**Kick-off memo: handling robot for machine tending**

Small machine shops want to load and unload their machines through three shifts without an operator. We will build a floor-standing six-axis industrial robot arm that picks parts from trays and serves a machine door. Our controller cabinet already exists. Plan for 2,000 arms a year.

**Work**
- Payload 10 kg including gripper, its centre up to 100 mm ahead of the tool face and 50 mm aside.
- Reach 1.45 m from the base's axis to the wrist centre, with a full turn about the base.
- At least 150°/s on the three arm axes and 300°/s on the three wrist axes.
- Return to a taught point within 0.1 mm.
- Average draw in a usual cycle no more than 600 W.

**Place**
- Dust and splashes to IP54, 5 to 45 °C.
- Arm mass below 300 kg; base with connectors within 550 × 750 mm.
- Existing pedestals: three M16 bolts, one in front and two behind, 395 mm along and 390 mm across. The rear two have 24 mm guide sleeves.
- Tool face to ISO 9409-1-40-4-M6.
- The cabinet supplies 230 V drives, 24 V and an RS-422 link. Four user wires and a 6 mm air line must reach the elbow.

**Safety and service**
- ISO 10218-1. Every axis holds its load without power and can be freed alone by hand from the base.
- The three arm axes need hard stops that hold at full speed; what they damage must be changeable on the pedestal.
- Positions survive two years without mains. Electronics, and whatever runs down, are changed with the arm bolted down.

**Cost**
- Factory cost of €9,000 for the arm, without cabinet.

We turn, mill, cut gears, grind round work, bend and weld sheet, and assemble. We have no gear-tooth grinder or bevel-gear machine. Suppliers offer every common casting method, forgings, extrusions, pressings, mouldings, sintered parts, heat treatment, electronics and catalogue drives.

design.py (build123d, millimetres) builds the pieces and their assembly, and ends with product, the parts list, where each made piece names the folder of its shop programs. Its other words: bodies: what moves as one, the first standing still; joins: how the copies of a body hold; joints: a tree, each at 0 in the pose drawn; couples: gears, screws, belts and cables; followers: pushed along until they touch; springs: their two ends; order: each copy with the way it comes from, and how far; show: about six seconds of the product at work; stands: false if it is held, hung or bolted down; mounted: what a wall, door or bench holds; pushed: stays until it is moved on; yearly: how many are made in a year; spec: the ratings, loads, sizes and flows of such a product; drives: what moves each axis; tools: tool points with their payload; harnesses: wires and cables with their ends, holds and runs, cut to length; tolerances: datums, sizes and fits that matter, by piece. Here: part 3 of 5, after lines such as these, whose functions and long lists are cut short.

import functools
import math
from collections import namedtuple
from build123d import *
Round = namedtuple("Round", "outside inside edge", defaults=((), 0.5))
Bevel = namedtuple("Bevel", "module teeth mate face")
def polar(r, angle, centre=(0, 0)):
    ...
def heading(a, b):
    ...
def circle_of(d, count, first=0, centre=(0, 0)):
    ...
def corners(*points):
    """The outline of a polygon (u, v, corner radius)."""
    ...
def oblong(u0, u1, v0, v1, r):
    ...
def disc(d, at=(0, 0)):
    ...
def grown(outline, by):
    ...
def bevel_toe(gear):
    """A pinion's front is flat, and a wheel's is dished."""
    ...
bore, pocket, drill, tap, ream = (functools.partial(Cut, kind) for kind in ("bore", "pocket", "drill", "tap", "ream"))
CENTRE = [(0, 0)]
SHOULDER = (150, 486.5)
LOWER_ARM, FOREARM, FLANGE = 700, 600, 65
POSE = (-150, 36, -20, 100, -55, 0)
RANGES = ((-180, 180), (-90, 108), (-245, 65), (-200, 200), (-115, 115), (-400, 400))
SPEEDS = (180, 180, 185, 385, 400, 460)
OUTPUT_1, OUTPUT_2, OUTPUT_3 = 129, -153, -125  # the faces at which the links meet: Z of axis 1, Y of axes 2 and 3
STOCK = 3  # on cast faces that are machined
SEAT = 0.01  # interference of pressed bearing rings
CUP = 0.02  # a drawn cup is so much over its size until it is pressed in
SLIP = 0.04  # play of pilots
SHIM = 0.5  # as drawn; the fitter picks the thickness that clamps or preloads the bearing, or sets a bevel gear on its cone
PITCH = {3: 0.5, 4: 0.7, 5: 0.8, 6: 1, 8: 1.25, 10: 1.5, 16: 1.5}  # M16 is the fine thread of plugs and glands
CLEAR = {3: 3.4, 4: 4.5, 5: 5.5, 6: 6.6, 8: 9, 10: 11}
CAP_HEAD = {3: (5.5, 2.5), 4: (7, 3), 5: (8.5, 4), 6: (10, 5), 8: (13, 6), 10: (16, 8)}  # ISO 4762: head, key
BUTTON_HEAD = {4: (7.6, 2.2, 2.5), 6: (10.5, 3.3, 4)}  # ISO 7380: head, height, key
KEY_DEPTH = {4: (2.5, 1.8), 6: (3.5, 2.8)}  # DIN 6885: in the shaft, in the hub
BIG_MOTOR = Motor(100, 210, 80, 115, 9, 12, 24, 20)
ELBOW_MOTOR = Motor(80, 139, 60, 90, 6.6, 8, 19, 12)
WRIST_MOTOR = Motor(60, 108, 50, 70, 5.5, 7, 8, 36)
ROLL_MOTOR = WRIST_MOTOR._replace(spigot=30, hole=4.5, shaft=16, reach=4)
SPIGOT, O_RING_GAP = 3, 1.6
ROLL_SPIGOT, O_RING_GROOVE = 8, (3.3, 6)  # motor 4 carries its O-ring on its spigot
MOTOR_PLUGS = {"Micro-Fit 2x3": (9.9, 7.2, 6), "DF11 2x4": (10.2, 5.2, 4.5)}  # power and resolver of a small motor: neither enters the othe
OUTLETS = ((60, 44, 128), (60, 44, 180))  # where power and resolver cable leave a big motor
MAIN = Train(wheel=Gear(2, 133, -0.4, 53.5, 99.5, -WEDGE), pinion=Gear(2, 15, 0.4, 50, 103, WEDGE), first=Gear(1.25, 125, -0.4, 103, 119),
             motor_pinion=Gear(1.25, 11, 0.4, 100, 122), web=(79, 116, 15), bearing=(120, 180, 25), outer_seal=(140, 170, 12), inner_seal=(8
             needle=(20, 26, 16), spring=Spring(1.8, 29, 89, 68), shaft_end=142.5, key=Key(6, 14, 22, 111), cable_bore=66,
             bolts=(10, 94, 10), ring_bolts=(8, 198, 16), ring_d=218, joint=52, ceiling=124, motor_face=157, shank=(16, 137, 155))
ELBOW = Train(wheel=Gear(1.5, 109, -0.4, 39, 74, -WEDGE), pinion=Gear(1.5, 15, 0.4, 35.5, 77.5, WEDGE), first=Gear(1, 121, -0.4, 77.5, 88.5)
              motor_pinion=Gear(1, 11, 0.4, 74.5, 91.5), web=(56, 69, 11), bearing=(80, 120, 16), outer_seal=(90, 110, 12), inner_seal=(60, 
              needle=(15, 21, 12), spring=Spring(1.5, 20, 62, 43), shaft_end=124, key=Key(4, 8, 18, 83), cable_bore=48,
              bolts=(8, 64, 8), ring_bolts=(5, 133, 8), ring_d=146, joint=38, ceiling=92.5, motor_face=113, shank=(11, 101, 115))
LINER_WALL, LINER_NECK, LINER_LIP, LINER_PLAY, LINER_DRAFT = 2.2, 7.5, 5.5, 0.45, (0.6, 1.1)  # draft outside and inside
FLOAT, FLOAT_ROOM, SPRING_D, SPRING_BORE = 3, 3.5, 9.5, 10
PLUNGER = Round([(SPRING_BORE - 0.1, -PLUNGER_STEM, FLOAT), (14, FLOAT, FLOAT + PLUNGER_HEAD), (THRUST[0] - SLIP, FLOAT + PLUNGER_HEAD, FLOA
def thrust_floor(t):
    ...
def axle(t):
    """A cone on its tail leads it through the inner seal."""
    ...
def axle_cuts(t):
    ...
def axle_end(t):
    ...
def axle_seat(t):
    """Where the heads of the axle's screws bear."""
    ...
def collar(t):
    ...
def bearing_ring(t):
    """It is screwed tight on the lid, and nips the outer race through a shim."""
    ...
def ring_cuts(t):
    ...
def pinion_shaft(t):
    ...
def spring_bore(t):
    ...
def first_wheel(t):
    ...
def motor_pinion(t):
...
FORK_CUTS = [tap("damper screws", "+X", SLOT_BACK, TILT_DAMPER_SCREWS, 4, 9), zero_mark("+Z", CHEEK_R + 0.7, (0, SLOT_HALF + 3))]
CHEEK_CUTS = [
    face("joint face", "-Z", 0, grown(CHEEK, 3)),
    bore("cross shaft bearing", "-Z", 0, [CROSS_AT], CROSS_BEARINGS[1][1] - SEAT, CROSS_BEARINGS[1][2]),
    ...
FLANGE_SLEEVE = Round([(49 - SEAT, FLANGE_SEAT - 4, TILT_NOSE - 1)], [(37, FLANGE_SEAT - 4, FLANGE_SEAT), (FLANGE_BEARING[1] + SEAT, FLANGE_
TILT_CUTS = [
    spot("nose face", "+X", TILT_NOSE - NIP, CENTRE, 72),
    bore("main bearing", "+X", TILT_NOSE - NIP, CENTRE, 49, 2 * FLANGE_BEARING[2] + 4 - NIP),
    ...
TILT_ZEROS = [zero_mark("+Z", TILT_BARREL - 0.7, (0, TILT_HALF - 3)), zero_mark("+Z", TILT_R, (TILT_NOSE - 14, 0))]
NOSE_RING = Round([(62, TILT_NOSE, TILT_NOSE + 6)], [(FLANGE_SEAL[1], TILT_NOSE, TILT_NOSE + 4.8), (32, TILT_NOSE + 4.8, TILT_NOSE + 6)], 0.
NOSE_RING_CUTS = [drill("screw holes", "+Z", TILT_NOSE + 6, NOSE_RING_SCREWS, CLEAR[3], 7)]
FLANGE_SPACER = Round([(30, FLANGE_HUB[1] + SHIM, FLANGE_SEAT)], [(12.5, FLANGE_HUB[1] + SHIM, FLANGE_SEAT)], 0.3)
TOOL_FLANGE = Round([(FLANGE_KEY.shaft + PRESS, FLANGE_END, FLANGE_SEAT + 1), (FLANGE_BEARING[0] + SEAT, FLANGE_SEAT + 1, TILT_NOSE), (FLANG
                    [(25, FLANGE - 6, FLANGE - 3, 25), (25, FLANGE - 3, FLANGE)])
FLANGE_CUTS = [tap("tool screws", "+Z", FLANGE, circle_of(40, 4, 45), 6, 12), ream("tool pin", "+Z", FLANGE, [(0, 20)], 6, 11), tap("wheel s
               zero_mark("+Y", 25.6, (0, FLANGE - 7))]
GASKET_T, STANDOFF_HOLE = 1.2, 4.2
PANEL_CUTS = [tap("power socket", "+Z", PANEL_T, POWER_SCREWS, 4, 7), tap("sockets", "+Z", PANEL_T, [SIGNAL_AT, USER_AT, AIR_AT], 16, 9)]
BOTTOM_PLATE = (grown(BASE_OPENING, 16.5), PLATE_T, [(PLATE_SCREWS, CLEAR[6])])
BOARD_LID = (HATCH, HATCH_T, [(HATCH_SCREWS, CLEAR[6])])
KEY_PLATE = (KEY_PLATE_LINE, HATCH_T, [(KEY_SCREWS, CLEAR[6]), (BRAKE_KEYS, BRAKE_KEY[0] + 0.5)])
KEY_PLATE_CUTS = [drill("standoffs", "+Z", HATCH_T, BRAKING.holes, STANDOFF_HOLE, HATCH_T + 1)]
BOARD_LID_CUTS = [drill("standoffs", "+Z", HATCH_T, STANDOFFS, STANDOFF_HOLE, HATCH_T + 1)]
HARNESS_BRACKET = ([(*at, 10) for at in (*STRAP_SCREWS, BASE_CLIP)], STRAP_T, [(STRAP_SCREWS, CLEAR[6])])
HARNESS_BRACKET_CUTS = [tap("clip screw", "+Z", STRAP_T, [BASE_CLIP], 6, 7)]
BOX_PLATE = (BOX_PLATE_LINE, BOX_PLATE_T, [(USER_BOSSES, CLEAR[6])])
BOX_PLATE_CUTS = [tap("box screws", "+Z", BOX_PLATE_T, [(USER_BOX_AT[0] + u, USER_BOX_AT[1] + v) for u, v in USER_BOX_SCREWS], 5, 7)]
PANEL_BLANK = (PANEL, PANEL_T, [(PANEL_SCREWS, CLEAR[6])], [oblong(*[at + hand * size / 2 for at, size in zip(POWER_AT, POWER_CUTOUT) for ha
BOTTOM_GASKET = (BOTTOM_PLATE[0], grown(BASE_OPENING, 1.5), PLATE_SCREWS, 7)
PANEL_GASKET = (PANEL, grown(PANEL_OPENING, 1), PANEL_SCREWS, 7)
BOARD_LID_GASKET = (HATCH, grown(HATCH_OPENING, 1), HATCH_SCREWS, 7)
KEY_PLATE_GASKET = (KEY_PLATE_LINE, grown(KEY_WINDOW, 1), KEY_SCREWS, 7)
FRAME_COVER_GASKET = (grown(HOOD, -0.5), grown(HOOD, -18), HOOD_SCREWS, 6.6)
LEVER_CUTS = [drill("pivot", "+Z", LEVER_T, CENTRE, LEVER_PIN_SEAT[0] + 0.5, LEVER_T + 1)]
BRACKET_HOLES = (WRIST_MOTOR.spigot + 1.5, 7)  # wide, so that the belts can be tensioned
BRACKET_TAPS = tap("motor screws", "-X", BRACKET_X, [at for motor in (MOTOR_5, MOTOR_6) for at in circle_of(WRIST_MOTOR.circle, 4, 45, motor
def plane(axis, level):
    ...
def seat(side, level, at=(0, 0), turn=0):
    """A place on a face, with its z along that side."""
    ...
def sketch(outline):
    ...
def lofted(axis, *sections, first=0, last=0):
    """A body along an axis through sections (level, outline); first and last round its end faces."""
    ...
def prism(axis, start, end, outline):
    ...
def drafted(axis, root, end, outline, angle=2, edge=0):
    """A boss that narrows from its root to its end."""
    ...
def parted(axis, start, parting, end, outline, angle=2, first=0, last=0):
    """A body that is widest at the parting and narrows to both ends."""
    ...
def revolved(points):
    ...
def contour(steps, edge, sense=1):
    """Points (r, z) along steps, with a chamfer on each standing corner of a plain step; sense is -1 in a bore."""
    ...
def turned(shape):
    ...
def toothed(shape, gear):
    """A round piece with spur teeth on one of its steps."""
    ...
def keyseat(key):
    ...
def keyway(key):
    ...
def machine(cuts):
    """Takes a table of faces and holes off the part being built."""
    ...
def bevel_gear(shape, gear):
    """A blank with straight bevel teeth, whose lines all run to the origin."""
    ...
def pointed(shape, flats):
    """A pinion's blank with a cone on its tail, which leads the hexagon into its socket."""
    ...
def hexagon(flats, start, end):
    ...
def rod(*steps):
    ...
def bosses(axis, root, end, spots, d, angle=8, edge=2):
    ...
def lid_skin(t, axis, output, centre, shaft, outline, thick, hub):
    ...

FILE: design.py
def elbow_skin():
    """The gear case of axis 3 is the elbow's right side, and that of axis 4 its front."""
    motor = oblong(MOTOR_3[0] - 41, MOTOR_3[0] + 41, MOTOR_3[1] - 41, MOTOR_3[1] + 41, 11)
    with BuildPart() as skin:
        add(lofted("Y", (OUTPUT_3 + ELBOW.joint - STOCK, ELBOW_SIDE), (ELBOW_PARTING, ELBOW_LINE), (ELBOW_FACE, grown(ELBOW_LINE, -0.3))))
        add(lofted("X", (ROLL_BACK, ROLL_CASE[0]), (ROLL_JOINT + STOCK, ROLL_CASE[1])))
        add(prism("X", ROLL_FLOOR - 6, ROLL_JOINT + STOCK, NOSE))
        add(prism("X", MOTOR_4_FACE - STOCK, ROLL_BACK + 2, oblong(MOTOR_4[0] - 30, MOTOR_4[0] + 30, MOTOR_4[1] - 30, MOTOR_4[1] + 30, 5)))
        add(drafted("Y", ELBOW_FACE - 2, OUTPUT_3 + ELBOW.motor_face + STOCK, motor))
        add(drafted("Y", ELBOW_FACE - 2, OUTPUT_3 + thrust_floor(ELBOW) + 5, disc(36, SHAFT_3), 2, 3))
        add(drafted("Y", ELBOW_FACE - 2, ELBOW_FACE + 4.5, disc(98), 20))
        add(drafted("Y", ELBOW_FACE - 2, ELBOW_POST_SEAT + STOCK, disc(24, ELBOW_POST), 3))
        fillet(skin.edges(Select.NEW), 4)
        add([drafted("Y", ELBOW_PARTING, ELBOW_PAD_FACE, ELBOW_PAD, 2, 2), drafted("Y", ELBOW_FACE - 2, BRACKET_SEAT + STOCK, BRACKET_PAD, 10)])
        add(drafted("Y", ELBOW_FACE - 2, OUTPUT_3 + ELBOW.motor_face - 1, [(*polar(r, heading(SHAFT_3, MOTOR_3), SHAFT_3), 16) for r in (0, 35)]))
        add(drafted("Y", BRACKET_SEAT + STOCK + 1, BRACKET_SEAT - 9, oblong(96.5, BRACKET_END + 1, -29, 29, 8), 5), mode=Mode.SUBTRACT)
    return skin.part


def elbow_rooms():
    # Two oil rooms, and a pocket that lightens the corner between them
    low = OUTPUT_3 + ELBOW.joint - STOCK - 1
    with BuildPart() as rooms:
        add(lofted("Y", (low, GEAR_ROOM_3), (OUTPUT_3 + ELBOW.ceiling - STOCK, GEAR_ROOM_3), last=1.5))
        add(drafted("Y", low, ELBOW_FACE - 20, corners((106, -72, 8), (134, -58, 8), (134, 52, 8), (106, 64, 8)), 2, 4))
        add(lofted("X", *[(level, grown(ROLL_ROOM, -STOCK)) for level in (ROLL_JOINT + STOCK + 1, ROLL_FLOOR + STOCK)], last=3))
    return rooms.part


def make_elbow_housing():
    with BuildPart() as housing:
        add(elbow_skin())
        add(elbow_rooms(), mode=Mode.SUBTRACT)
        machine([*ELBOW_CUTS, MOTOR_4_TAPS, MOTOR_4_LEAD_IN])
    return housing.part


def stop_lug(root):
    top = stop_wedge(DAMPER_WALL, DAMPER_SKIN + 1)
    return lofted("Y", (root, grown(top, (root - DAMPER_SEAT_3) * math.tan(math.radians(2)))), (DAMPER_SEAT_3, top), last=1.5)


def lid_3_skin():
    outside = OUTPUT_3 + ELBOW.joint - LID_3_T
    with BuildPart() as skin:
        add(lid_skin(ELBOW, "Y", OUTPUT_3, (0, 0), SHAFT_3, ELBOW_LID, LID_3_T, LID_3_HUB))
        add(prism("Z", -130, 130, corners((100, outside - 1, 1), (100, outside - 20, 1), (200, outside - 20, 1), (200, outside + 12, 1))), mode=Mode.SUBTRACT)
        add(drafted("Y", outside + 6, DAMPER_RIM + 4, stop_wedge(4, -3), 3, 2))
        add(stop_lug(DAMPER_RIM + 6))
        fillet(skin.edges(Select.NEW), 2)
        add(bosses("Y", outside + 3, LID_3_BOSS_FACE, LID_3_BOSSES, 23, 12, 1.5) + bosses("Y", outside + 3, LID_3_BOSS_FACE, [LID_3_MARK], 15, 12, 1.5))
    return skin.part


def make_gear_lid_3():
    with BuildPart() as lid:
        add(lid_3_skin())
        machine(LID_3_CUTS)
    return lid.part


def cover_body(wall, rim=COVER_RIM - STOCK):
    """The elbow cover's outside, or the room that lies a wall inside it."""
    with BuildPart() as body:
        add(lofted("Y", (rim - bool(wall), grown(COVER_LINE, -wall)), (COVER_SIDE - wall, grown(COVER_CROWN, -wall)), last=18))
        add(drafted("Y", COVER_SIDE - 22, BULGE_SIDE - wall, grown(BULGE, -wall), 3, 8 - wall))
        add(drafted("Y", COVER_SIDE - 8, PLUG_HUMP_SIDE - wall, grown(PLUG_HUMP, -wall), 6, 7 - wall))
        add(drafted("Y", COVER_SIDE + 1, RECESS_FLOOR - 2 * wall, grown(RECESS, wall), 20), mode=Mode.SUBTRACT)
        for at in COVER_SCREWS:
            flute = [(*at, 6.5 + wall), (*polar(30, heading((0, 0), at) if at[0] < -130 else math.copysign(90, at[1]), at), 8 + wall)]
            add(drafted("Y", rim - 2 if wall else ELBOW_FACE + COVER_GRIP, COVER_SIDE + 1, flute, -1.1), mode=Mode.SUBTRACT)
    return body.part


def cover_skin():
    with BuildPart() as skin:
        add(cover_body(0))
        add(bosses("Y", COVER_SIDE - 3, USER_BOX_SEAT + 2, [*USER_BOSSES, USER_REST], 20, edge=0))
        fillet(skin.edges(Select.NEW), 2)
        split(bisect_by=Plane((COVER_FRONT + 1, COVER_SIDE, 0), z_dir=(*polar(1, 2.1), 0)), keep=Keep.BOTTOM)
    return skin.part


def make_elbow_cover():
    with BuildPart() as cover:
        add(cover_skin())
        add(cover_body(COVER_WALL), mode=Mode.SUBTRACT)
        machine(COVER_CUTS)
    return cover.part


def make_elbow_cover_seal():
    """A bead along the cover's rim and front edge, drawn at its free thickness."""
    squeeze = COVER_BEAD - COVER_GAP
    front, rim = ROLL_BACK + squeeze / 2, ELBOW_FACE - squeeze / 2
    with BuildPart() as seal:
        add(cover_body(0, rim))
        split(bisect_by=plane("X", front), keep=Keep.BOTTOM)
        add([cover_body(COVER_WALL, rim), prism("Z", -150, 150, oblong(-200, front - COVER_BEAD, rim + COVER_BEAD, 150, 0.5))], mode=Mode.SUBTRACT)
        machine([pocket("screws", "+Y", rim + COVER_BEAD, COVER_SCREWS, 12, COVER_BEAD + 1)])
    return seal.part


def hood_skin():
    """The cover of the frame's cable room, with three bosses for the user's equipment."""
    with BuildPart() as skin:
        add(drafted("Y", -STOCK, HOOD_T, HOOD, 3, 3))
        add(bosses("Y", HOOD_T - 2, HOOD_T + 9, HOOD_BOSSES, 24, 10))
        fillet(skin.edges(Select.NEW), 3)
        add(drafted("Y", HOOD_T - 4, HOOD_T + 14, disc(60, HOOD_HUB), 5, 3))
        add(drafted("Y", HOOD_T + 12, HOOD_T + 17, disc(16, HOOD_HUB), 10, 2))
        fillet(skin.edges(Select.NEW), 1.5)
    return skin.part


def make_frame_cover():
    with BuildPart() as cover:
        add(hood_skin())
        machine(HOOD_CUTS)
    return cover.part


def nose_skin():
    with BuildPart() as skin:
        add(drafted("X", ROLL_JOINT - STOCK, NOSE_SEAT + 5, NOSE, 2, 5))
        add(lofted("X", (NOSE_SEAT - 2, disc(136)), (NOSE_END + STOCK, disc(107))))
        add(drafted("X", NOSE_END + STOCK + 1, ROLL_JOINT - STOCK - 1, disc(70)), mode=Mode.SUBTRACT)
    return skin.part


def make_forearm_bearing_housing():
    with BuildPart() as nose:
        add(nose_skin())
        machine([*NOSE_CUTS, NOSE_ZERO])
    return nose.part

def tube_skin():
    with BuildPart() as skin:
        with BuildSketch(Plane.XZ) as half:
            Polygon((0, ROLL_JOINT - STOCK), (TUBE_NECK, ROLL_JOINT - STOCK), (TUBE_NECK, TUBE_SKIN[0][1] - 1), *TUBE_SKIN, (0, TUBE_SKIN[-1][1]), align=None)
            fillet(half.vertices().filter_by_position(Axis.Y, TUBE_SKIN[1][1] - 1, TUBE_SKIN[2][1] + 1), 22)
        revolve(axis=Axis.Z)
    return skin.part


def tube_room():
    return revolved([(0, TUBE_CORE[0][1]), *TUBE_CORE, (0, TUBE_CORE[-1][1])])


def make_forearm_tube():
    journal = contour(TUBE_JOURNAL, 1)[:-1]
    with BuildPart() as tube:
        add(tube_skin())
        add(revolved([(0, ROLL_JOINT), *journal[:-1], (journal[-1][0], NOSE_END + 2), (70, NOSE_END + 2), (70, TUBE_END), (0, TUBE_END)]), mode=Mode.INTERSECT)
        add(tube_room(), mode=Mode.SUBTRACT)
        machine([bore("pilot", side, ends[side == "+Z"], CENTRE, d, ends[1] - ends[0]) for side, (d, *ends) in zip(("-Z", "+Z"), TUBE_BORES)] + [NECK_SEAL_SEAT, *TUBE_CUTS])
    return tube.part


def wrist_skin():
    with BuildPart() as skin:
        add(lofted("X", (WRIST_JOINT - STOCK, WRIST_NECK[0][1]), *WRIST_NECK))
        add(parted("Y", -CHEEK_FACE - 2, 0, CHEEK_FACE + 2, grown(CHEEK, 2), 1.5))
        add([drafted("Y", hand * (WRIST_RIB_TOP - 7), hand * WRIST_RIB_TOP, grown(WRIST_RIB, 1), 12, 1.5) for hand in (-1, 1)])
    return skin.part


def wrist_rooms():
    # The fork, and behind it the room of the bevel gears
    with BuildPart() as rooms:
        add(lofted("Z", *[(z, oblong(SLOT_BACK, 70, -SLOT_HALF, SLOT_HALF, 9)) for z in (-62, 62)]))
        add(prism("Y", -CHEEK_FACE, CHEEK_FACE, disc(2 * BEVEL_DRUM, CROSS_AT)), mode=Mode.SUBTRACT)
        add(lofted("Y", *[(y, [(*CROSS_AT, BEVEL_ROOM[0]), (-98, 21, 6), (-98, -21, 6)]) for y in (-BEVEL_ROOM[1], BEVEL_ROOM[1])], first=3, last=3))
        add(prism("X", WRIST_JOINT - STOCK - 1, CROSS_AT[0] - 24, disc(48)))
    return rooms.part


def make_wrist_housing():
    with BuildPart() as housing:
        add(wrist_skin())
        add(wrist_rooms(), mode=Mode.SUBTRACT)
        machine(WRIST_CUTS + FORK_CUTS)
    return housing.part


def cheek_skin():
    with BuildPart() as skin:
        add(drafted("Z", -2, CHEEK_COVER_T, CHEEK, 3, 2.5))
        add(drafted("Z", CHEEK_COVER_T - 1, CHEEK_COVER_T + 2, disc(74), 30))
        add(drafted("Z", CHEEK_COVER_T - 1, CHEEK_PAD_T, CHEEK_PAD, 8, 1.5))
        add(drafted("Z", CHEEK_PAD_T + 1, CHEEK_COVER_T - 1, disc(63), 30), mode=Mode.SUBTRACT)
    return skin.part


def make_cheek_cover():
    with BuildPart() as cover:
        add(cheek_skin())
        machine(CHEEK_CUTS)
    return cover.part


def tilt_skin():
    with BuildPart() as skin:
        add(parted("Y", -TILT_HALF - STOCK, 0, TILT_HALF + STOCK, disc(2 * TILT_BARREL), 1.5))
        add(prism("X", 0, TILT_NOSE + STOCK, disc(2 * TILT_R)))
    return skin.part


def make_tilt_body():
    with BuildPart() as body:
        add(tilt_skin())
        machine(TILT_CUTS + TILT_ZEROS)
    return body.part


# ================================================================ gears, shafts and rings
def large_wheel(t):
    with BuildPart() as wheel:
        add(toothed(axle(t), t.wheel))
        for section in web_sections(t):
            revolve(Plane.XZ * sketch(corners(*[(r, z, 3 if t.wheel.start < z < t.wheel.end else 0.5) for r, z in section])), Axis.Z, mode=Mode.SUBTRACT)
        machine(axle_cuts(t))
    return wheel.part


def web_sections(t, stock=2.5):
    inner, outer, depth = t.web
    return [[(inner - 3, level - sense * stock), (outer + 3, level - sense * stock), (outer, level + sense * depth), (inner, level + sense * depth)][::sense]
            for level, sense in ((t.wheel.start, 1), (t.wheel.end, -1))]


def drilled(shape, cuts, gear=None):
    with BuildPart() as piece:
        add(toothed(shape, gear) if gear else turned(shape))
        machine(cuts)
    return piece.part


def geared(shape, gear):
    return (bevel_gear if isinstance(gear, Bevel) else toothed)(shape, gear)


def keyed_shaft(shape, gear, key, *cuts):
    with BuildPart() as shaft:
        add(geared(shape, gear))
        add(keyseat(key), mode=Mode.SUBTRACT)
        if cuts:
            machine(cuts)
    return shaft.part


def keyed_wheel(shape, gear, key, *cuts):
    with BuildPart() as wheel:
        add(geared(shape, gear))
        add(keyway(key), mode=Mode.SUBTRACT)
        if cuts:
            machine(cuts)
    return wheel.part


def plug_pinion(shape, gear, flats, start, end):
    with BuildPart() as pinion:
        add(bevel_gear(pointed(shape, flats), gear))
        add(rod((2 * flats, start, end)) - hexagon(flats, start, end), mode=Mode.SUBTRACT)
    return pinion.part


def make_main_wheel():
    return large_wheel(MAIN)


def make_elbow_wheel():
    return large_wheel(ELBOW)


def make_main_collar():
    return turned(collar(MAIN))


def make_elbow_collar():
    return turned(collar(ELBOW))


def make_main_bearing_ring():
    return drilled(bearing_ring(MAIN), ring_cuts(MAIN))


def make_elbow_bearing_ring():
    return drilled(bearing_ring(ELBOW), ring_cuts(ELBOW))


def liner_bore(t):
    """Half the section of a liner's inside, from its thin end to the top of its lip. Its shoulder lies on z = 0."""
    r, long = t.cable_bore / 2 - LINER_WALL, (axle_end(t) - axle_seat(t)) // 2 - 1
    lean = math.tan(math.radians(LINER_DRAFT[1]))
    return [(r - lean * (long + LINER_NECK), -long), *[polar(LINER_LIP, angle, (r + LINER_LIP, LINER_NECK)) for angle in (180, 135, 90)]]


def liner(t):
    (thin, low), *lip = liner_bore(t)
    r, (rim, top) = (t.cable_bore - LINER_PLAY) / 2, lip[-1]
    with BuildPart() as bush:
        with BuildSketch(Plane.XZ):
            with BuildLine():
                ThreePointArc(*lip)
                Polyline(lip[-1], (rim + 0.2, top), (rim + 0.2, top - 2), (r + 1.6, top - 4), (r + 1.45, 0), (r, 0), (r + low * math.tan(math.radians(LINER_DRAFT[0])), low), (thin, low), lip[0])
            make_face()
        revolve(axis=Axis.Z)
    return bush.part


def make_main_liner():
    return liner(MAIN)


def make_elbow_liner():
    return liner(ELBOW)


def make_main_pinion_shaft():
    return keyed_shaft(pinion_shaft(MAIN), MAIN.pinion, MAIN.key, spring_bore(MAIN))


def make_elbow_pinion_shaft():
    return keyed_shaft(pinion_shaft(ELBOW), ELBOW.pinion, ELBOW.key, spring_bore(ELBOW))


def wedge_spring(t):
    return turned(Round([(SPRING_D, 0, t.spring.fitted)], [(SPRING_D - 2 * t.spring.wire, 0, t.spring.fitted)], 0))


def make_main_wedge_spring():
    return wedge_spring(MAIN)


def make_elbow_wedge_spring():
    return wedge_spring(ELBOW)


def make_plunger():
    return turned(PLUNGER)


def make_main_first_wheel():
    return keyed_wheel(first_wheel(MAIN), MAIN.first, MAIN.key)


def make_elbow_first_wheel():
    return keyed_wheel(first_wheel(ELBOW), ELBOW.first, ELBOW.key)


def make_main_motor_pinion():
    return toothed(motor_pinion(MAIN), MAIN.motor_pinion)


def make_elbow_motor_pinion():
    return toothed(motor_pinion(ELBOW), ELBOW.motor_pinion)


def make_roll_wheel():
    return drilled(WHEEL_4_SHAPE, WHEEL_4_CUTS, WHEEL_4)


def make_roll_pinion_shaft():
    return keyed_shaft(SHAFT_4_SHAPE, PINION_4, KEY_4)


def make_roll_first_wheel():
    return keyed_wheel(FIRST_4_SHAPE, FIRST_4, KEY_4)


def socket_floor(plug):
    return FOREARM + CROSS_AT[0] - plug[2] - 1


def socket_screws(plug):
    """Where the set screws of a drive shaft meet their flats."""
    return [Rot(0, 0, angle) * seat("+X", plug[0] / 2, (0, FOREARM + CROSS_AT[0] - level)) for angle, level in zip((-30, 90), HEX_SCREWS[plug][2:])]


def drive_shaft(shape, plug):
    with BuildPart() as shaft:
        add(turned(shape))
        add(hexagon(plug[0] + HEX_PLAY, socket_floor(plug), shape.outside[-1][2]), mode=Mode.SUBTRACT)
        with Locations(*socket_screws(plug)):
            add(rod((HEX_SCREWS[plug][0], -0.5, 10)), mode=Mode.SUBTRACT)
    return shaft.part


def make_outer_drive_shaft():
    return drive_shaft(OUTER_SHAFT, HEX_5)


def make_inner_drive_shaft():
    return drive_shaft(INNER_SHAFT, HEX_6)


def make_tilt_bevel_pinion():
    return plug_pinion(PINION_5_SHAPE, PINION_5, *HEX_5)


def make_turn_bevel_pinion():
    return plug_pinion(PINION_6_SHAPE, PINION_6, *HEX_6)


def make_flange_bevel_pinion():
    return keyed_shaft(FLANGE_PINION_SHAPE, FLANGE_PINION, SPUR_KEY)


def make_tilt_bevel_wheel():
    return keyed_wheel(WHEEL_5_SHAPE, WHEEL_5, CROSS_KEY)


def make_turn_bevel_wheel():
    return keyed_wheel(WHEEL_6_SHAPE, WHEEL_6, CROSS_KEY)


def make_flange_bevel_wheel():
    return keyed_wheel(FLANGE_WHEEL_SHAPE, FLANGE_WHEEL, FLANGE_KEY)


def make_cross_shaft():
    return keyed_shaft(CROSS_SHAFT, CROSS_PINION, CROSS_KEY, CROSS_TAP)


def make_idler_pin():
    """Its journal is eccentric, and a slot in its head turns it. Its screw clamps the sleeve between the head and the housing."""
    with BuildPart() as pin:
        with Locations((ECCENTRIC, 0, 0)):
            add(rod(PIN_JOURNAL))
        add(turned(IDLER_PIN._replace(inside=())))
        add(rod(*IDLER_PIN.inside), mode=Mode.SUBTRACT)
        with Locations((0, 0, PIN_ENDS[1])):
            Box(2 * PIN_HEAD[0], PIN_SLOT[0], 2 * PIN_SLOT[1], mode=Mode.SUBTRACT)
    return pin.part


def make_idler_sleeve():
    """The needles run on it. Its bore is eccentric, and two flats turn it."""
    with BuildPart() as sleeve:
        add(turned(IDLER_SLEEVE))
        add(prism("Z", CHEEK_FLOOR, PIN_HEAD[1], disc(SLEEVE_BORE, (-ECCENTRIC, 0))), mode=Mode.SUBTRACT)
        add([prism("Z", CHEEK_FACE, PIN_HEAD[1], flat) for flat in SLEEVE_CHEEKS], mode=Mode.SUBTRACT)
    return sleeve.part


def make_idler_gear():
    return toothed(IDLER_SHAPE, IDLER)


def make_tilt_wheel():
    return drilled(TILT_WHEEL_SHAPE, TILT_WHEEL_CUTS, TILT_WHEEL)


def make_turn_wheel():
    return keyed_wheel(SPUR_WHEEL_SHAPE, TILT_WHEEL, SPUR_KEY, *SPUR_WHEEL_CUTS)


def make_trunnion():
    return drilled(TRUNNION, TRUNNION_CUTS)


def make_flange_sleeve():
    return turned(FLANGE_SLEEVE)


def make_wrist_input_sleeve():
    return drilled(INPUT_FLANGE, INPUT_CUTS)


def make_nose_ring():
    return drilled(NOSE_RING, NOSE_RING_CUTS)


def make_flange_spacer():
    return turned(FLANGE_SPACER)


def make_tool_flange():
    with BuildPart() as flange:
        add(turned(TOOL_FLANGE))
        add(keyseat(FLANGE_KEY), mode=Mode.SUBTRACT)
        machine(FLANGE_CUTS)
    return flange.part


def make_stop_pin():
    return turned(STOP_PIN)


def make_stop_stud():
    return drilled(STOP_STUD, [puller_thread(STOP_STUD)])


def make_lever_pin():
    return turned(LEVER_PIN)


def damper_ring(outside, inside, high):
    return Round([(outside, 0, high)], [(inside, 0, high)], 1)


def make_damper():
    """A cap over the lug of gear lid 3, thick at both flanks."""
    with BuildPart() as cap:
        add(drafted("Y", DAMPER_RIM, DAMPER_RIM - DAMPER_H, stop_wedge(-0.7, 0), 2, 1.5))
        add(stop_lug(DAMPER_RIM + 1), mode=Mode.SUBTRACT)
        machine([pocket("screws", "-Y", DAMPER_RIM - DAMPER_H, DAMPER_SCREWS, CLEAR[4], DAMPER_SKIN)])
    return cap.part


def make_shoulder_damper():
    return turned(damper_ring(*SHOULDER_DAMPER))


def make_tilt_damper():
    (shoulder, tip, thick), stop = TILT_DAMPER_EAR, math.radians(RANGES[4][1] + OVERRUN)
    slope = lambda z: ((z * math.cos(stop) - TILT_R) / math.sin(stop), z)
    half = [slope(10), slope(shoulder - 1), (SLOT_BACK + thick, shoulder), (SLOT_BACK + thick, tip), (SLOT_BACK, tip)]
    with BuildPart() as saddle:
        with BuildSketch(Plane.XZ):
            Polygon(*half, *[(x, -z) for x, z in half[::-1]], align=None)
            with Locations(CROSS_AT):
                Circle(BEVEL_DRUM, mode=Mode.SUBTRACT)
        extrude(amount=TILT_DAMPER_HALF, both=True)
        machine([pocket("screws", "-X", SLOT_BACK, TILT_DAMPER_SCREWS, CLEAR[4], thick)])
    return saddle.part


# ================================================================ sheet
def plate(outline, thickness, holes=(), windows=()):
    """A flat piece; holes are (places, diameter)."""
    with BuildPart() as flat:
        with BuildSketch():
            add(sketch(outline))
            for window in windows:
                add(sketch(window), mode=Mode.SUBTRACT)
            for spots, d in holes:
                with Locations(*spots):
                    Circle(d / 2, mode=Mode.SUBTRACT)
        extrude(amount=thickness)
    return flat.part


def drilled_plate(blank, cuts):
    with BuildPart() as flat:
        add(plate(*blank))
        machine(cuts)
    return flat.part


def gasket(outline, window, spots, d):
    return plate(outline, GASKET_T, [(spots, d)], [window])


def make_bottom_plate():
    return plate(*BOTTOM_PLATE)


def make_bottom_gasket():
    return gasket(*BOTTOM_GASKET)


def make_board_lid():
    return drilled_plate(BOARD_LID, BOARD_LID_CUTS)


def make_board_lid_gasket():
    return gasket(*BOARD_LID_GASKET)


def make_key_plate():
    return drilled_plate(KEY_PLATE, KEY_PLATE_CUTS)


def make_key_plate_gasket():
    return gasket(*KEY_PLATE_GASKET)


def make_connector_panel():
    return drilled_plate(PANEL_BLANK, PANEL_CUTS)


def make_harness_bracket():
    return drilled_plate(HARNESS_BRACKET, HARNESS_BRACKET_CUTS)


def make_box_plate():
    return drilled_plate(BOX_PLATE, BOX_PLATE_CUTS)


def make_panel_gasket():
    return gasket(*PANEL_GASKET)


def make_frame_cover_gasket():
    return gasket(*FRAME_COVER_GASKET)


def make_stop_lever():
    return drilled_plate((LEVER, LEVER_T), LEVER_CUTS)


def make_motor_bracket():
    t, r, foot = BRACKET_T, BRACKET_BEND, BRACKET_SEAT
    with BuildPart() as bracket:
        with BuildSketch(Plane.XY.offset(BRACKET_Z[0])) as section:
            Polygon((BRACKET_X, foot), (BRACKET_END, foot), (BRACKET_END, foot + t), (BRACKET_X + t, foot + t), (BRACKET_X + t, BRACKET_TOP), (BRACKET_X, BRACKET_TOP), align=None)
            fillet(section.vertices().sort_by_distance((BRACKET_X + t, foot + t, 0))[0], r)
            fillet(section.vertices().sort_by_distance((BRACKET_X, foot, 0))[0], r + t)
        extrude(amount=BRACKET_Z[1] - BRACKET_Z[0])
        add(prism("X", BRACKET_X, BRACKET_END, oblong(foot - 5, BRACKET_NOTCH[0], -BRACKET_NOTCH[1], BRACKET_NOTCH[1], 3)), mode=Mode.SUBTRACT)
        machine([pocket("motor spigots", "-X", BRACKET_X, [MOTOR_5, MOTOR_6], BRACKET_HOLES[0], t), pocket("foot screws", "-Y", foot, BRACKET_SCREWS, BRACKET_HOLES[1], t), BRACKET_TAPS])
    return bracket.part


def board_line(board):
    return oblong(-BOARD_HALF, BOARD_HALF, -board.half, board.half, 3)


def make_measurement_board():
    return plate(board_line(MEASURING), BOARD_T, [(MEASURING.holes, 3.2)])


def make_brake_board():
    return plate(board_line(BRAKING), BOARD_T, [(BRAKING.holes, 3.2)])


def make_key_mat():
    with BuildPart() as mat:
        add(prism("Z", -KEY_MAT_T, 0, KEY_MAT))
        add(bosses("Z", 0, BRAKE_KEY[1], BRAKE_KEYS, BRAKE_KEY[0] - 1.5, 10, 0.5))
    return mat.part


# ================================================================ bought parts
def socketed(steps, key, depth, edge=0.4):
    with BuildPart() as screw:
        add(turned(Round(steps, edge=edge)))
        add(hexagon(key, steps[-1][2] - depth, steps[-1][2]), mode=Mode.SUBTRACT)
    return screw.part


def make_cap_screw(d, length):
    return socketed([(d, -length, 0), (CAP_HEAD[d][0], 0, d / 2, CAP_HEAD[d][0]), (CAP_HEAD[d][0], d / 2, d)], CAP_HEAD[d][1], 0.55 * d)


def make_button_screw(d, length):
    head, high, key = BUTTON_HEAD[d]
    return socketed([(d, -length, 0), (head, 0, 0.5, head), (head, 0.5, high / 2, 0.85 * head), (0.85 * head, high / 2, high, key + 1.2)], key, d / 3)


def make_oil_plug():
    return socketed([(16, -10, 0), (21, 0, 3)], 8, 7)


def make_sleeve(inside, outside, high, edge=0.3):
    return turned(Round([(outside, 0, high)], [(inside, 0, high)] if inside else (), edge))


def make_diamond_pin(d, length):
    """Its free end bears on two lands, along y only."""
    shank, land = 6.4, (d - SEAT) / 2 - 0.03
    with BuildPart() as pin:
        add(make_sleeve(0, d + 2 * SEAT, shank))
        with BuildSketch(Plane.XY.offset(shank)):
            Polygon((0.3 * d, 0), (0.4, land), (-0.4, land), (-0.3 * d, 0), (-0.4, -land), (0.4, -land), align=None)
        extrude(amount=length - shank)
        chamfer(pin.edges().group_by(Axis.Z)[-1], 0.3)
    return pin.part


def make_bearing_ring(d, outside, width, inner):
    """The inner ring carries the row of balls or rollers, which runs in the outer ring's race; the shields stand back from the faces."""
    land, row, rim = (d + share * (outside - d) for share in (0.36, 0.7, 0.62))
    near, far, play = 0.3 * width, 0.7 * width, 0.03
    if inner:
        return turned(Round([(land, 0, near, land), (row, near, far, row), (land, far, width, land)], [(d, 0, width)], 0.3))
    race = [(rim, 0, 0.4), (land + 2 * play, 0.4, near - play), (row + 2 * play, near - play, far + play), (land + 2 * play, far + play, width - 0.4), (rim, width - 0.4, width)]
    return turned(Round([(outside, 0, width)], [(*step, step[0]) for step in race], 0.3))


def make_needle_bearing(d, outside, width, needles):
    if needles:
        return turned(Round([(outside - 2.06, 1.1, width - 1.1)], [(d, 1.1, width - 1.1)], 0.2))
    return turned(Round([(outside + CUP, 0, width)], [(d + 0.6, 0, 1), (outside - 2, 1, width - 1), (d + 0.6, width - 1, width)], 0.2))


def make_thrust_bearing(d, outside, high, shaft_side):
    low, top = (0, 0.7 * high) if shaft_side else (0.7 * high, high)
    return turned(Round([(outside, low, top)], [(d + 0.2 * (not shaft_side), low, top)], 0.3))

def make_shaft_seal(d, outside, w):
    """The air side lies on z = 0."""
    r, h = d / 2, (outside - d) / 2
    ring = [(0.93, 0), (1, 0.1), (1, 0.9), (0.93, 1), (0.76, 1), (0.72, 0.28)]
    lip = [(0.3, 0.28), (0.3, 0.9), (0.2, 0.95), (0, 0.75), (0, 0.7), (0.2, 0.28), (0.22, 0)]
    return revolved([(r + a * h, b * w) for a, b in ring] + [(r + a * min(w, h), b * w) for a, b in lip])


def make_o_ring(d):
    with BuildPart() as ring:
        Torus(d / 2 + 1, 1)
    return ring.part


def make_parallel_key(width, length):
    with BuildPart() as key:
        with BuildSketch(Plane.YZ):
            SlotOverall(length, width, rotation=90)
        extrude(amount=width)
    return key.part


def rotor_steps(m, gap=0):
    """Shaft, magnets, brake disc and resolver of a motor, behind its flange at z = 0."""
    long, shaft = m.length, max(m.shaft, 0.2 * m.square)
    drums = [(0.5 * m.square, 0.14 * long, 0.55 * long), (0.6 * m.square, 0.68 * long, 0.72 * long), (0.3 * m.square, 0.85 * long, 0.93 * long)]
    steps, z = [(m.shaft + gap / 10, -m.reach - ROLL_SPIGOT * bool(gap), 0)], 0
    for d, start, end in drums:
        steps += [(shaft + gap / 10, z, start - gap), (d + 2 * gap, start - gap, end + gap)]
        z = end + gap
    return steps


def make_motor_rotor(m, shank=None):
    with BuildPart() as rotor:
        add(rod(*rotor_steps(m)))
        if shank:
            add(rod((shank[0], -m.reach, shank[2] - shank[1] - m.reach + 1)), mode=Mode.SUBTRACT)
    return rotor.part


def square(side, r):
    return oblong(-side / 2, side / 2, -side / 2, side / 2, r)


def motor_spigot(m):
    d, (near, far) = m.spigot - SLIP, O_RING_GROOVE
    return [(d, -ROLL_SPIGOT, -far), (m.spigot - 2 * O_RING_GAP, -far, -near), (d, -near, 1)] if m is ROLL_MOTOR else [(d, -SPIGOT, 0, d)]


def motor_case(m, back):
    with BuildPart() as case:
        add(prism("Z", 0, back, square(m.square, 0.11 * m.square)))
        add([prism("Z", m.flange, back, [(*at, m.hole / 2 + 3), (at[0] * 1.4, at[1] * 1.4, m.hole + 9)]) for at in circle_of(m.circle, 4, 45)], mode=Mode.SUBTRACT)
        add(turned(Round(motor_spigot(m), edge=0.3)))
        machine([pocket("screws", "-Z", 0, circle_of(m.circle, 4, 45), m.hole, m.flange)])
    return case.part


def make_big_motor():
    m, brake = BIG_MOTOR, 168
    with BuildPart() as motor:
        add(motor_case(m, brake))
        for z in (m.flange + 10, 104, 146):
            add(prism("Z", z, z + 1.5, square(m.square + 4, 2)) - prism("Z", z, z + 1.5, square(m.square - 2.4, 10)), mode=Mode.SUBTRACT)
        add([drafted("Z", brake, brake + 9, disc(94), 3, 3), drafted("Z", brake + 8, m.length, disc(78), 2, 3)])
        for (x, y, z), start in zip(OUTLETS, (-36, -14)):
            add(lofted("X", *[(level, oblong(y - 8, y + 20, z - 15, z + 15, 5)) for level in (start, x + 11)], first=2, last=3))
            add(prism("Y", y - 12, y, disc(17, (x, z))))
            add(prism("X", x - 30, x - 25, oblong(y - 8, y + 22, z - 17, z + 17, 6)))
        add(lofted("Z", *[(level, oblong(-20, 20, 20, 52, 4)) for level in (brake + 8, m.length - 4)], last=2))
        add([drafted("Y", 49, 53, oblong(x - 3, x + 3, 28, 98, 2), 10) for x in (-24, 24)] + [prism("Y", 49, 51, oblong(-14, 14, 38, 88, 2))])
        add(rod(*rotor_steps(m, 0.5)), mode=Mode.SUBTRACT)
        machine([pocket("room for the key", "-Z", m.flange + 90, circle_of(m.circle, 4, 45), 14, m.length)])
    return motor.part


def motor_sockets(m):
    """The mouths of a small motor's power and resolver sockets."""
    if m is ELBOW_MOTOR:
        return [seat("-Y", -m.square / 2 - 2, (x, 77)) for x in (-10, 10)]
    return [seat("+Z", m.length + 2, (x, 12)) for x in (-9, 9)]


def make_small_motor(m):
    with BuildPart() as motor:
        add(motor_case(m, m.length))
        add(rod(*rotor_steps(m, 0.5)), mode=Mode.SUBTRACT)
        for socket, (wide, high, deep) in zip(motor_sockets(m), MOTOR_PLUGS.values()):
            with Locations(socket):
                Box(wide + 2.8, high + 2.8, 4, align=(Align.CENTER, Align.CENTER, Align.MAX))
                Box(wide, high, deep, align=(Align.CENTER, Align.CENTER, Align.MAX), mode=Mode.SUBTRACT)
    return motor.part


def pulley_d(teeth):
    return teeth * BELT_PITCH / math.pi - 0.76


def set_screw_seats(hub):
    return [Rot(0, 0, angle) * seat("+X", hub / 2, (0, -PULLEY_FACE / 2 - PULLEY_FLANGE - PULLEY_HUB / 2)) for angle in (-45, 45)]


def make_pulley(teeth, hole, hub):
    """The belt's middle is z = 0, and the hub points to -z."""
    d, half = pulley_d(teeth), PULLEY_FACE / 2
    end = -half - PULLEY_FLANGE - PULLEY_HUB
    with BuildPart() as pulley:
        with BuildSketch(Plane.XY.offset(-half)):
            Circle(d / 2)
            with PolarLocations(d / 2 - 0.3, teeth):
                Circle(1, mode=Mode.SUBTRACT)
        extrude(amount=PULLEY_FACE)
        add([rod((hub, end, end + PULLEY_HUB), (d + 4.5, end + PULLEY_HUB, -half)), rod((d + 4.5, half, half + PULLEY_FLANGE))])
        machine([pocket("bore", "-Z", end, CENTRE, hole, 30)])
        with Locations(*set_screw_seats(hub)):
            Cylinder(SET_SCREW[teeth] / 2, hub - hole / 2, mode=Mode.SUBTRACT)
    return pulley.part


def make_timing_belt():
    """From the large pulley at the origin along x; its teeth are left off."""
    inside = [(0, 0, pulley_d(PULLEY_TEETH[1]) / 2), (BELT_SPAN, 0, pulley_d(PULLEY_TEETH[0]) / 2)]
    return plate(grown(inside, 1.2), BELT_W, windows=[inside])


def make_set_screw(d, length):
    return socketed([(d, -length, 0)], d / 2, d / 2, 0.3)


def make_p_clip(d):
    """Its foot lies on z = 0 with the screw at the origin; the loop runs along y."""
    with BuildPart() as clip:
        add(prism("Y", -7.5, 7.5, disc(d + 4, clip_eye(d))))
        add(prism("Z", 0, 2, oblong(-7.5, clip_eye(d)[0] - 1, -7.4, 7.4, 3)))
        add([prism("Y", -8, 8, disc(d, clip_eye(d))), rod((6.4, 0, 2))], mode=Mode.SUBTRACT)
    return clip.part


def clip_eye(d):
    return d / 2 + 10.5, d / 2 + 2


def make_gland(hole):
    with BuildPart() as gland:
        add([rod((16, -8, 0), (15, 0, 19), (18, 19, 24, 13)), hexagon(19, 0, 3.5), hexagon(19, 6, 19)])
        add(rod((11, -8, 8, hole), (hole, 8, 24)), mode=Mode.SUBTRACT)
    return gland.part


def make_panel_unit(front, back, hole=0):
    """A socket, button or air union with an M16 x 1.5 thread and a hexagon that bears on z = 0."""
    with BuildPart() as unit:
        add([turned(Round([(13, -back, -8), (16, -8, 0), *front], edge=0.4)), hexagon(19, 0, 4)])
        if hole:
            add(rod((hole, -back, 40)), mode=Mode.SUBTRACT)
    return unit.part


def make_air_elbow():
    with BuildPart() as elbow:
        add(make_panel_unit([(16, 0, 10), (20, 10, 30)], 14))
        add(lofted("Y", (0, disc(15, (0, 20))), (28, disc(15, (0, 20))), last=1.5))
        add([rod((4, -14, 20)), prism("Y", -4, 28, disc(6, (0, 20)))], mode=Mode.SUBTRACT)
    return elbow.part


def make_slope_plate(start, end, near, far):
    """A blank foil plate that follows the frame's rear slope."""
    layer = lambda by: lofted("Y", (CASE_FACE - 2, grown(HOOD_ROOT, by - 1.2)), (HOOD_FACE + STOCK, grown(HOOD, by)))
    with BuildPart() as foil:
        add(layer(0.6))
        add(prism("Z", 20, 80, oblong(start, end, near, far, 3)).moved(Pos(HOOD[-1][0], 0, HOOD[-1][1]) * Rot(0, -HOOD_SLOPE, 0)), mode=Mode.INTERSECT)
        add(layer(0), mode=Mode.SUBTRACT)
    return foil.part


def make_power_socket():
    long, high = POWER_CUTOUT
    with BuildPart() as socket:
        add([prism("Z", 0, 4, oblong(-56.5, 56.5, -21.5, 21.5, 4)), prism("Z", 4, 28, oblong(-45, 45, -21, 21, 4)), prism("Z", -12, 0, oblong(2 - long / 2, long / 2 - 2, 1 - high / 2, high / 2 - 1, 3))])
        add(prism("Z", 14, 28, oblong(-41, 41, -17, 17, 2)), mode=Mode.SUBTRACT)
        with GridLocations(*POWER_HOLES, 2, 2):
            Cylinder(2.25, 10, mode=Mode.SUBTRACT)
        with Locations((0, 0, 18)), GridLocations(6.5, 6.5, 10, 4):
            Cylinder(0.8, 8)
    return socket.part


def make_standoff():
    return turned(Round([(STANDOFF_HOLE, 0, STANDOFF)], [(3, STANDOFF - 6, STANDOFF)], 0))


def make_junction_box():
    side, high = USER_BOX
    with BuildPart() as box:
        add(prism("Z", 0, high, square(side, 7)))
        add(prism("Z", 4, high, square(side - 8, 4)), mode=Mode.SUBTRACT)
        add([prism("Z", 1, high, disc(13, at)) for at in USER_LID_SCREWS])
        machine([pocket("lid screws", "+Z", high, USER_LID_SCREWS, 4, 14), pocket("floor screws", "-Z", 0, USER_BOX_SCREWS, CLEAR[5], 4), pocket("terminal screws", "+Z", 4, TERMINAL_SCREWS, 3, 3.6),
                 *[pocket("glands", name, int(name[0] + "1") * side / 2, [at], 16, 4) for name, at in USER_GLANDS]])
    return box.part


def make_terminals():
    long, wide, high = TERMINALS
    with BuildPart() as strip:
        add([prism("Z", 0, 3, oblong(-long / 2 - 10, long / 2 + 10, -wide / 2, wide / 2, 3)), prism("Z", 3, high, oblong(-long / 2, long / 2, -wide / 2, wide / 2, 1))])
        machine([pocket("feet", "+Z", 3, circle_of(long + 10, 2), CLEAR[3], 3), pocket("clamp screws", "+Z", high, [(8 * k - 12, v) for k in range(4) for v in (-5, 5)], 4.5, 3)])
    return strip.part


def make_junction_box_lid():
    with BuildPart() as lid:
        add(lofted("Z", (0, square(USER_BOX[0], 7)), (USER_LID, square(USER_BOX[0], 7)), last=2))
        machine([pocket("heads", "+Z", USER_LID, USER_LID_SCREWS, 8, 4), pocket("screws", "+Z", USER_LID, USER_LID_SCREWS, CLEAR[4], USER_LID)])
    return lid.part


def make_end_cap(d, depth):
    """Its rubber skin stands over the size of the bore."""
    with BuildPart() as cap:
        add(turned(Round([(d + 0.3, -depth, 0)], edge=1.2)))
        add(rod((d - 6, -depth, -2)), mode=Mode.SUBTRACT)
    return cap.part


# ================================================================ the pieces, their copies and the order of assembly
FRAME = Rot(0, 0, 180)
BASE = FRAME * Rot(0, 0, -POSE[0])
LOWER = FRAME * Pos(SHOULDER[0], 0, SHOULDER[1]) * Rot(0, POSE[1], 0)
UPPER = LOWER * Pos(0, 0, LOWER_ARM) * Rot(0, POSE[2], 0)
ROLL = UPPER * Rot(POSE[3], 0, 0)
WRIST = ROLL * Pos(FOREARM, 0, 0)
TILT = WRIST * Rot(0, POSE[4], 0)

WHITE, BRIGHT, BLACK = "#ecebe6 paint", "steel", "blackened steel"
IRON, DUCTILE, CAST_ALUMINIUM, GEAR_STEEL, C45, SHEET, RUBBER = ("cast iron", "ductile iron", "aluminium A356", "case-hardening steel 16MnCr5", "steel C45", "mild steel S235", "rubber NBR")
TEMPERED, SPRING_STEEL, URETHANE, NYLON = "alloy steel 42CrMo4", "spring steel", "TPU", "PA6"
pieces, shapes, places, bodies = {}, {}, {}, {"base": []}
joins, joints, couples, springs, drives, benches = [], [], [], [], [], [[]]


def made(name, maker, material, finish):
    pieces[name], shapes[name] = {"folder": maker.__name__[5:], "material": material, "finish": finish}, maker
    return name


def bought(name, sold_as, maker, *sizes, **more):
    pieces[name], shapes[name] = {"bought": sold_as, **more}, functools.partial(maker, *sizes)
    return name


def where(place, *point):
    return [round(v, 4) for v in (place * Pos(*point or (0, 0, 0))).position]


def toward(place, *direction):
    return [round(v, 6) for v in (place * Pos(*direction or (0, 0, 1))).position - place.position]


def copy(name, body, place, pressed_in=None):
    places.setdefault(name, []).append(place)
    label = f"{name}-{len(places[name])}"
    bodies.setdefault(body, []).append(label)
    if pressed_in:
        joins.append([label, pressed_in, "press"])
    return label


def put(copies, place=None, travel=0):
    """A step of the order: the copies come from the place's +z side, or from its -z side if travel is negative."""
    benches[-1].append({"put": copies, **({"from": toward(place, 0, 0, math.copysign(1, travel)), "travel": abs(travel)} if travel else {})})


def fit(name, body, place, travel=0, pressed_in=None, along=None):
    label = copy(name, body, place, pressed_in)
    put([label], along or place, travel)
    return label


def fit_all(name, body, spots, travel, pressed_in=None):
    labels = [copy(name, body, place, pressed_in) for place in spots]
    put(labels, spots[0], travel)
    return labels


def aside():
    benches.append([])


def bring(group, place, travel, *further):
    """What was built aside goes in as one."""
    steps = benches.pop()
    benches[-1].append({"group": group, "steps": steps})
    if further:
        lead("@" + group, place, (0, 0, travel), *further)
    else:
        put(["@" + group], place, travel)


def lead(label, frame, *moves):
    """A step of the order in several straight moves, from the place outward."""
    benches[-1].append({"put": [label], "path": [toward(frame, *move) for move in moves]})
    return label


def screw_kind(d, length, painted=False, button=False, locked=False):
    name = f"{'Painted ' * painted}{'button' if button else 'cap'} screw".capitalize() + f" M{d}x{length}" + " with thread lock" * locked
    return bought(name, f"{'ISO7380' if button else 'ISO4762'} M{d}x{length}", make_button_screw if button else make_cap_screw, d, length, finish=WHITE if painted else "zinc steel")


def screws(d, length, body, frame, side, level, spots, painted=False, button=False, locked=False, deep=0):
    return fit_all(screw_kind(d, length, painted, button, locked), body, [frame * seat(side, level, at) for at in spots], length + 2 + deep)


def set_screw(d, length, body, place):
    return fit(bought(f"Set screw M{d}x{length} with thread lock", f"ISO4026 M{d}x{length}", make_set_screw, d, length), body, place, length + 4)


def dowels(size, body, frame, side, level, spots, host):
    name = bought("Dowel {}x{}".format(*size), "ISO2338 {}x{}".format(*size), make_sleeve, 0, *size)
    return fit_all(name, body, [frame * seat(side, level, at) for at in spots], size[1], host)


def diamond_pin(size, body, place, host):
    name = bought(f"Diamond pin {size[0]}", "diamond locating pin {} x {}".format(*size), make_diamond_pin, *size, material="steel", finish=BRIGHT, grams=ring_grams(0, *size, 0.8))
    fit(name, body, place, size[1], host)


def locating_pins(body, frame, side, level, spots, host):
    """A round pin, and a diamond pin that stands square to the line between the two."""
    dowels(DOWEL, body, frame, side, level, spots[:1], host)
    first, second = (frame * seat(side, level, at) for at in spots)
    diamond_pin(DOWEL, body, second * Rot(0, 0, angle_to(second, first.position)), host)


def oil_plugs(body, frame, side, level, spots, painted=True):
    name = bought("Painted oil plug" if painted else "Oil plug", "screw plug DIN908 M16x1.5 with bonded seal", make_oil_plug,
                  material="steel", finish=WHITE if painted else BLACK, grams=22, threads=[thread(16, 0, -10)])
    fit_all(name, body, [frame * seat(side, level, at) for at in spots], 14)


def thread(d, start, end, at=(0, 0), male=True):
    return {"male": male, "d": d, "pitch": PITCH[d], "from": [*at, start], "to": [*at, end]}


def ring_grams(d, outside, width, fill=0.36):
    return round(fill * 7.85e-3 * math.pi / 4 * (outside ** 2 - d ** 2) * width, 1)


def bearing(title, sold_as, maker, sizes, fixed, turning, place, travel, housing, names=("outer ring", "inner ring")):
    """Both rings go in together; gives the one that turns."""
    rings = [copy(bought(f"{title} {name}", sold_as, maker, *sizes, k, material="bearing steel", finish=BRIGHT, grams=ring_grams(*sizes)), body, place, host)
             for k, (name, body, host) in enumerate(zip(names, (fixed, turning), (housing, None)))]
    put(rings, place, travel)
    return rings[1]


def ball_bearing(number, *mount):
    """Its rings are pressed, so it has the wider clearance C3."""
    return bearing(f"Bearing {number}", "ball bearing {}-2RS C3, {} x {} x {}".format(number, *BEARINGS[number]), make_bearing_ring, BEARINGS[number], *mount)


def angular_bearing(number, sizes, *mount, matched=False):
    sold_as = "angular contact ball bearing {} AC, {} x {} x {}".format(number, *sizes) + ", matched back to back with light preload" * matched
    return bearing(f"Bearing {number}", sold_as, make_bearing_ring, sizes, *mount)


def roller_bearing(sizes, *mount):
    ratings = {120: (66.9, 100), 80: (30.1, 42.1)}[sizes[0]]
    return bearing(f"Crossed roller bearing {sizes[0]}", "cross-roller ring bearing RB{0}{2}, bore {0}, outside {1}, {2} wide, C {3} kN, C0 {4} kN".format(*sizes, *ratings), make_bearing_ring, sizes, *mount)


def needle_bearing(sizes, *mount):
    code = f"HK{sizes[0]:02d}{sizes[2]:02d}"
    return bearing(f"Needle bearing {code}", "needle roller bearing with cup and cage, bore {}, outside {}, {} wide".format(*sizes), make_needle_bearing, sizes, *mount, names=("cup", "needles"))


def shaft_seal(sizes, body, place, travel, housing):
    name = bought(f"Shaft seal {sizes[0]}", "rotary shaft seal {} x {} x {}, type A, nbr".format(*sizes), make_shaft_seal, *sizes, material="rubber", finish="black rubber", grams=ring_grams(*sizes, 0.28))
    return fit(name, body, place, travel, housing)


def shims(d, outside, thick, body, spots, travel):
    name = bought(f"Shim {d}x{outside}", f"shim ring {d} x {outside} x {thick}", make_sleeve, d + 0.1, outside, thick, 0, material="steel", finish=BRIGHT, grams=ring_grams(d, outside, thick, 1))
    fit_all(name, body, spots, travel)


def shim(d, outside, body, place, level, travel):
    shims(d, outside, SHIM, body, [place * Pos(0, 0, level)], travel)


def o_ring(d):
    return bought(f"O-ring {d}", f"ORING {d}x2", make_o_ring, d, material=RUBBER, finish="black rubber")


def end_screw(gear, body, place, deep=0):
    """Draws a bevel wheel home on its shaft."""
    name = bought("Large washer M4", "large washer {} x {} x {}".format(*END_WASHER), make_sleeve, *END_WASHER, 0, material="steel", finish="zinc steel", grams=2)
    fit(name, body, place * Pos(0, 0, bevel_toe(gear) - END_WASHER[2]), -10 - deep)
    screws(4, 12, body, place, "-Z", bevel_toe(gear) - END_WASHER[2], CENTRE, locked=True, deep=deep)


def parallel_key(key, body, place, shaft):
    name = bought(f"Key {key.width}x{key.length}", f"parallel key DIN 6885 A {key.width} x {key.width} x {key.length}", make_parallel_key, key.width, key.length,
                  material="steel C45", finish=BRIGHT, grams=round(7e-3 * key.width ** 2 * key.length, 1))
    fit(name, body, place * Pos(key.shaft / 2 - KEY_DEPTH[key.width][0], 0, key.at), 10, shaft, place * seat("+X", 0))


def pressed(shaft, *hubs):
    # Dowels (m6), keys (P9), seals and the inner drive shaft (k5) grip by their standard fits, and are drawn at nominal size
    joins.extend([hub, shaft, "press"] for hub in hubs)


def hinge(name, on, moves, place, axis=None):
    joints.append({"name": name, "type": "hinge", "on": on, "moves": moves, "at": where(place), "axis": toward(place),
                   **({"range": [q - POSE[axis - 1] for q in RANGES[axis - 1]]} if axis else {})})


def mesh(follows, drive, ratio, follower, driver, **more):
    couples.append({"follows": follows, "drive": drive, "ratio": ratio, "between": [follower, driver], **more})


def angle_to(place, point):
    local = (place.inverse() * Pos(point)).position
    return math.degrees(math.atan2(local.Y, local.X))


def sense(a, b, contact):
    """1 if two gears that touch there turn the same way, each about its own z."""
    first, second = (Vector(toward(p)).cross(contact - p.position) for p in (a, b))
    return math.copysign(1, first.dot(second))


def in_mesh(mate, mate_gear, place, gear):
    """That place, turned so that the gear's gap takes a tooth of its mate, and its turns for one of the mate."""
    if isinstance(gear, Bevel):
        contact = mate.position + Vector(toward(mate)) * gear.teeth + Vector(toward(place)) * mate_gear.teeth
    else:
        contact = (mate.position + place.position) / 2
    ratio = sense(mate, place, contact) * mate_gear.teeth / gear.teeth
    return place * Rot(0, 0, (angle_to(place, contact) + 180 / gear.teeth - ratio * angle_to(mate, contact)) % (360 / gear.teeth)), ratio


MOTORS = {BIG_MOTOR: ("Main motor", "2 kW 6.5 N m 3500 rpm", 10, 7000), ELBOW_MOTOR: ("Elbow motor", "900 W 2.9 N m 3000 rpm", 4, 3200),
          ROLL_MOTOR: ("Roll motor", "300 W 0.95 N m 5000 rpm, bored shaft,", 1.3, 1400), WRIST_MOTOR: ("Wrist motor", "200 W 0.64 N m 5000 rpm", 1.3, 1300)}


def motor(m, axis, body, place, shank=None, turned_to=None):
    title, rating, brake, grams = MOTORS[m]
    sold_as = f"AC servo motor 230 V {rating} with shaft seal, resolver and holding brake {brake} N m"
    stator = bought(f"{title} stator", sold_as, *((make_big_motor,) if m is BIG_MOTOR else (make_small_motor, m)), material="aluminium", finish=WHITE if m is BIG_MOTOR else "black paint", grams=0.72 * grams)
    rotor = bought(f"{title} rotor", sold_as, make_motor_rotor, m, shank, material="steel", finish=BRIGHT, grams=0.28 * grams)
    unit = [copy(stator, body, place), copy(rotor, f"rotor {axis}", turned_to or place)]
    hinge(f"motor {axis}", body, f"rotor {axis}", place)
    return unit


def drive(axis, unit, rated, peak, **more):
    drives.append({"joint": f"axis {axis}", "by": unit, "rated": rated, "peak": peak, "speed": SPEEDS[axis - 1], "brake": True, **more})


def geared_motor(m, t, title, axis, body, face_place, first, first_place, first_gear):
    """A motor with its pinion, which is pressed in with the shaft backed at its far end; it is eased into mesh with the first wheel."""
    place, ratio = in_mesh(first_place, first_gear, face_place, t.motor_pinion)
    aside()
    unit = motor(m, axis, body, face_place, t.shank, place)
    put(unit)
    if m is ROLL_MOTOR:
        fit(o_ring(m.spigot - 4), body, face_place * Pos(0, 0, -sum(O_RING_GROOVE) / 2), -10)
    maker = make_main_motor_pinion if t is MAIN else make_elbow_motor_pinion
    pinion = fit(made(f"{title} motor pinion", maker, GEAR_STEEL, BRIGHT), f"rotor {axis}", place * Pos(0, 0, -m.reach - t.shank[1]), -25, unit[1])
    bring(f"motor {axis}", face_place, *((36, (-100, 0, 0)) if m is ROLL_MOTOR else (60,)))
    mesh(f"motor {axis}", f"pinion shaft {axis}", ratio, pinion, first)
    return unit


TRAIN_PIECES = {"pinion shaft": (make_main_pinion_shaft, make_elbow_pinion_shaft), "first wheel": (make_main_first_wheel, make_elbow_first_wheel),
                "wheel": (make_main_wheel, make_elbow_wheel), "collar": (make_main_collar, make_elbow_collar),
                "bearing ring": (make_main_bearing_ring, make_elbow_bearing_ring), "wedge spring": (make_main_wedge_spring, make_elbow_wedge_spring)}


def fit_liner(t, body, place, host, travel=100):
    name = made(*(("Main liner", make_main_liner) if t is MAIN else ("Elbow liner", make_elbow_liner)), NYLON, "black plastic")
    joins.append([fit(name, body, place, travel), host, "glue"])
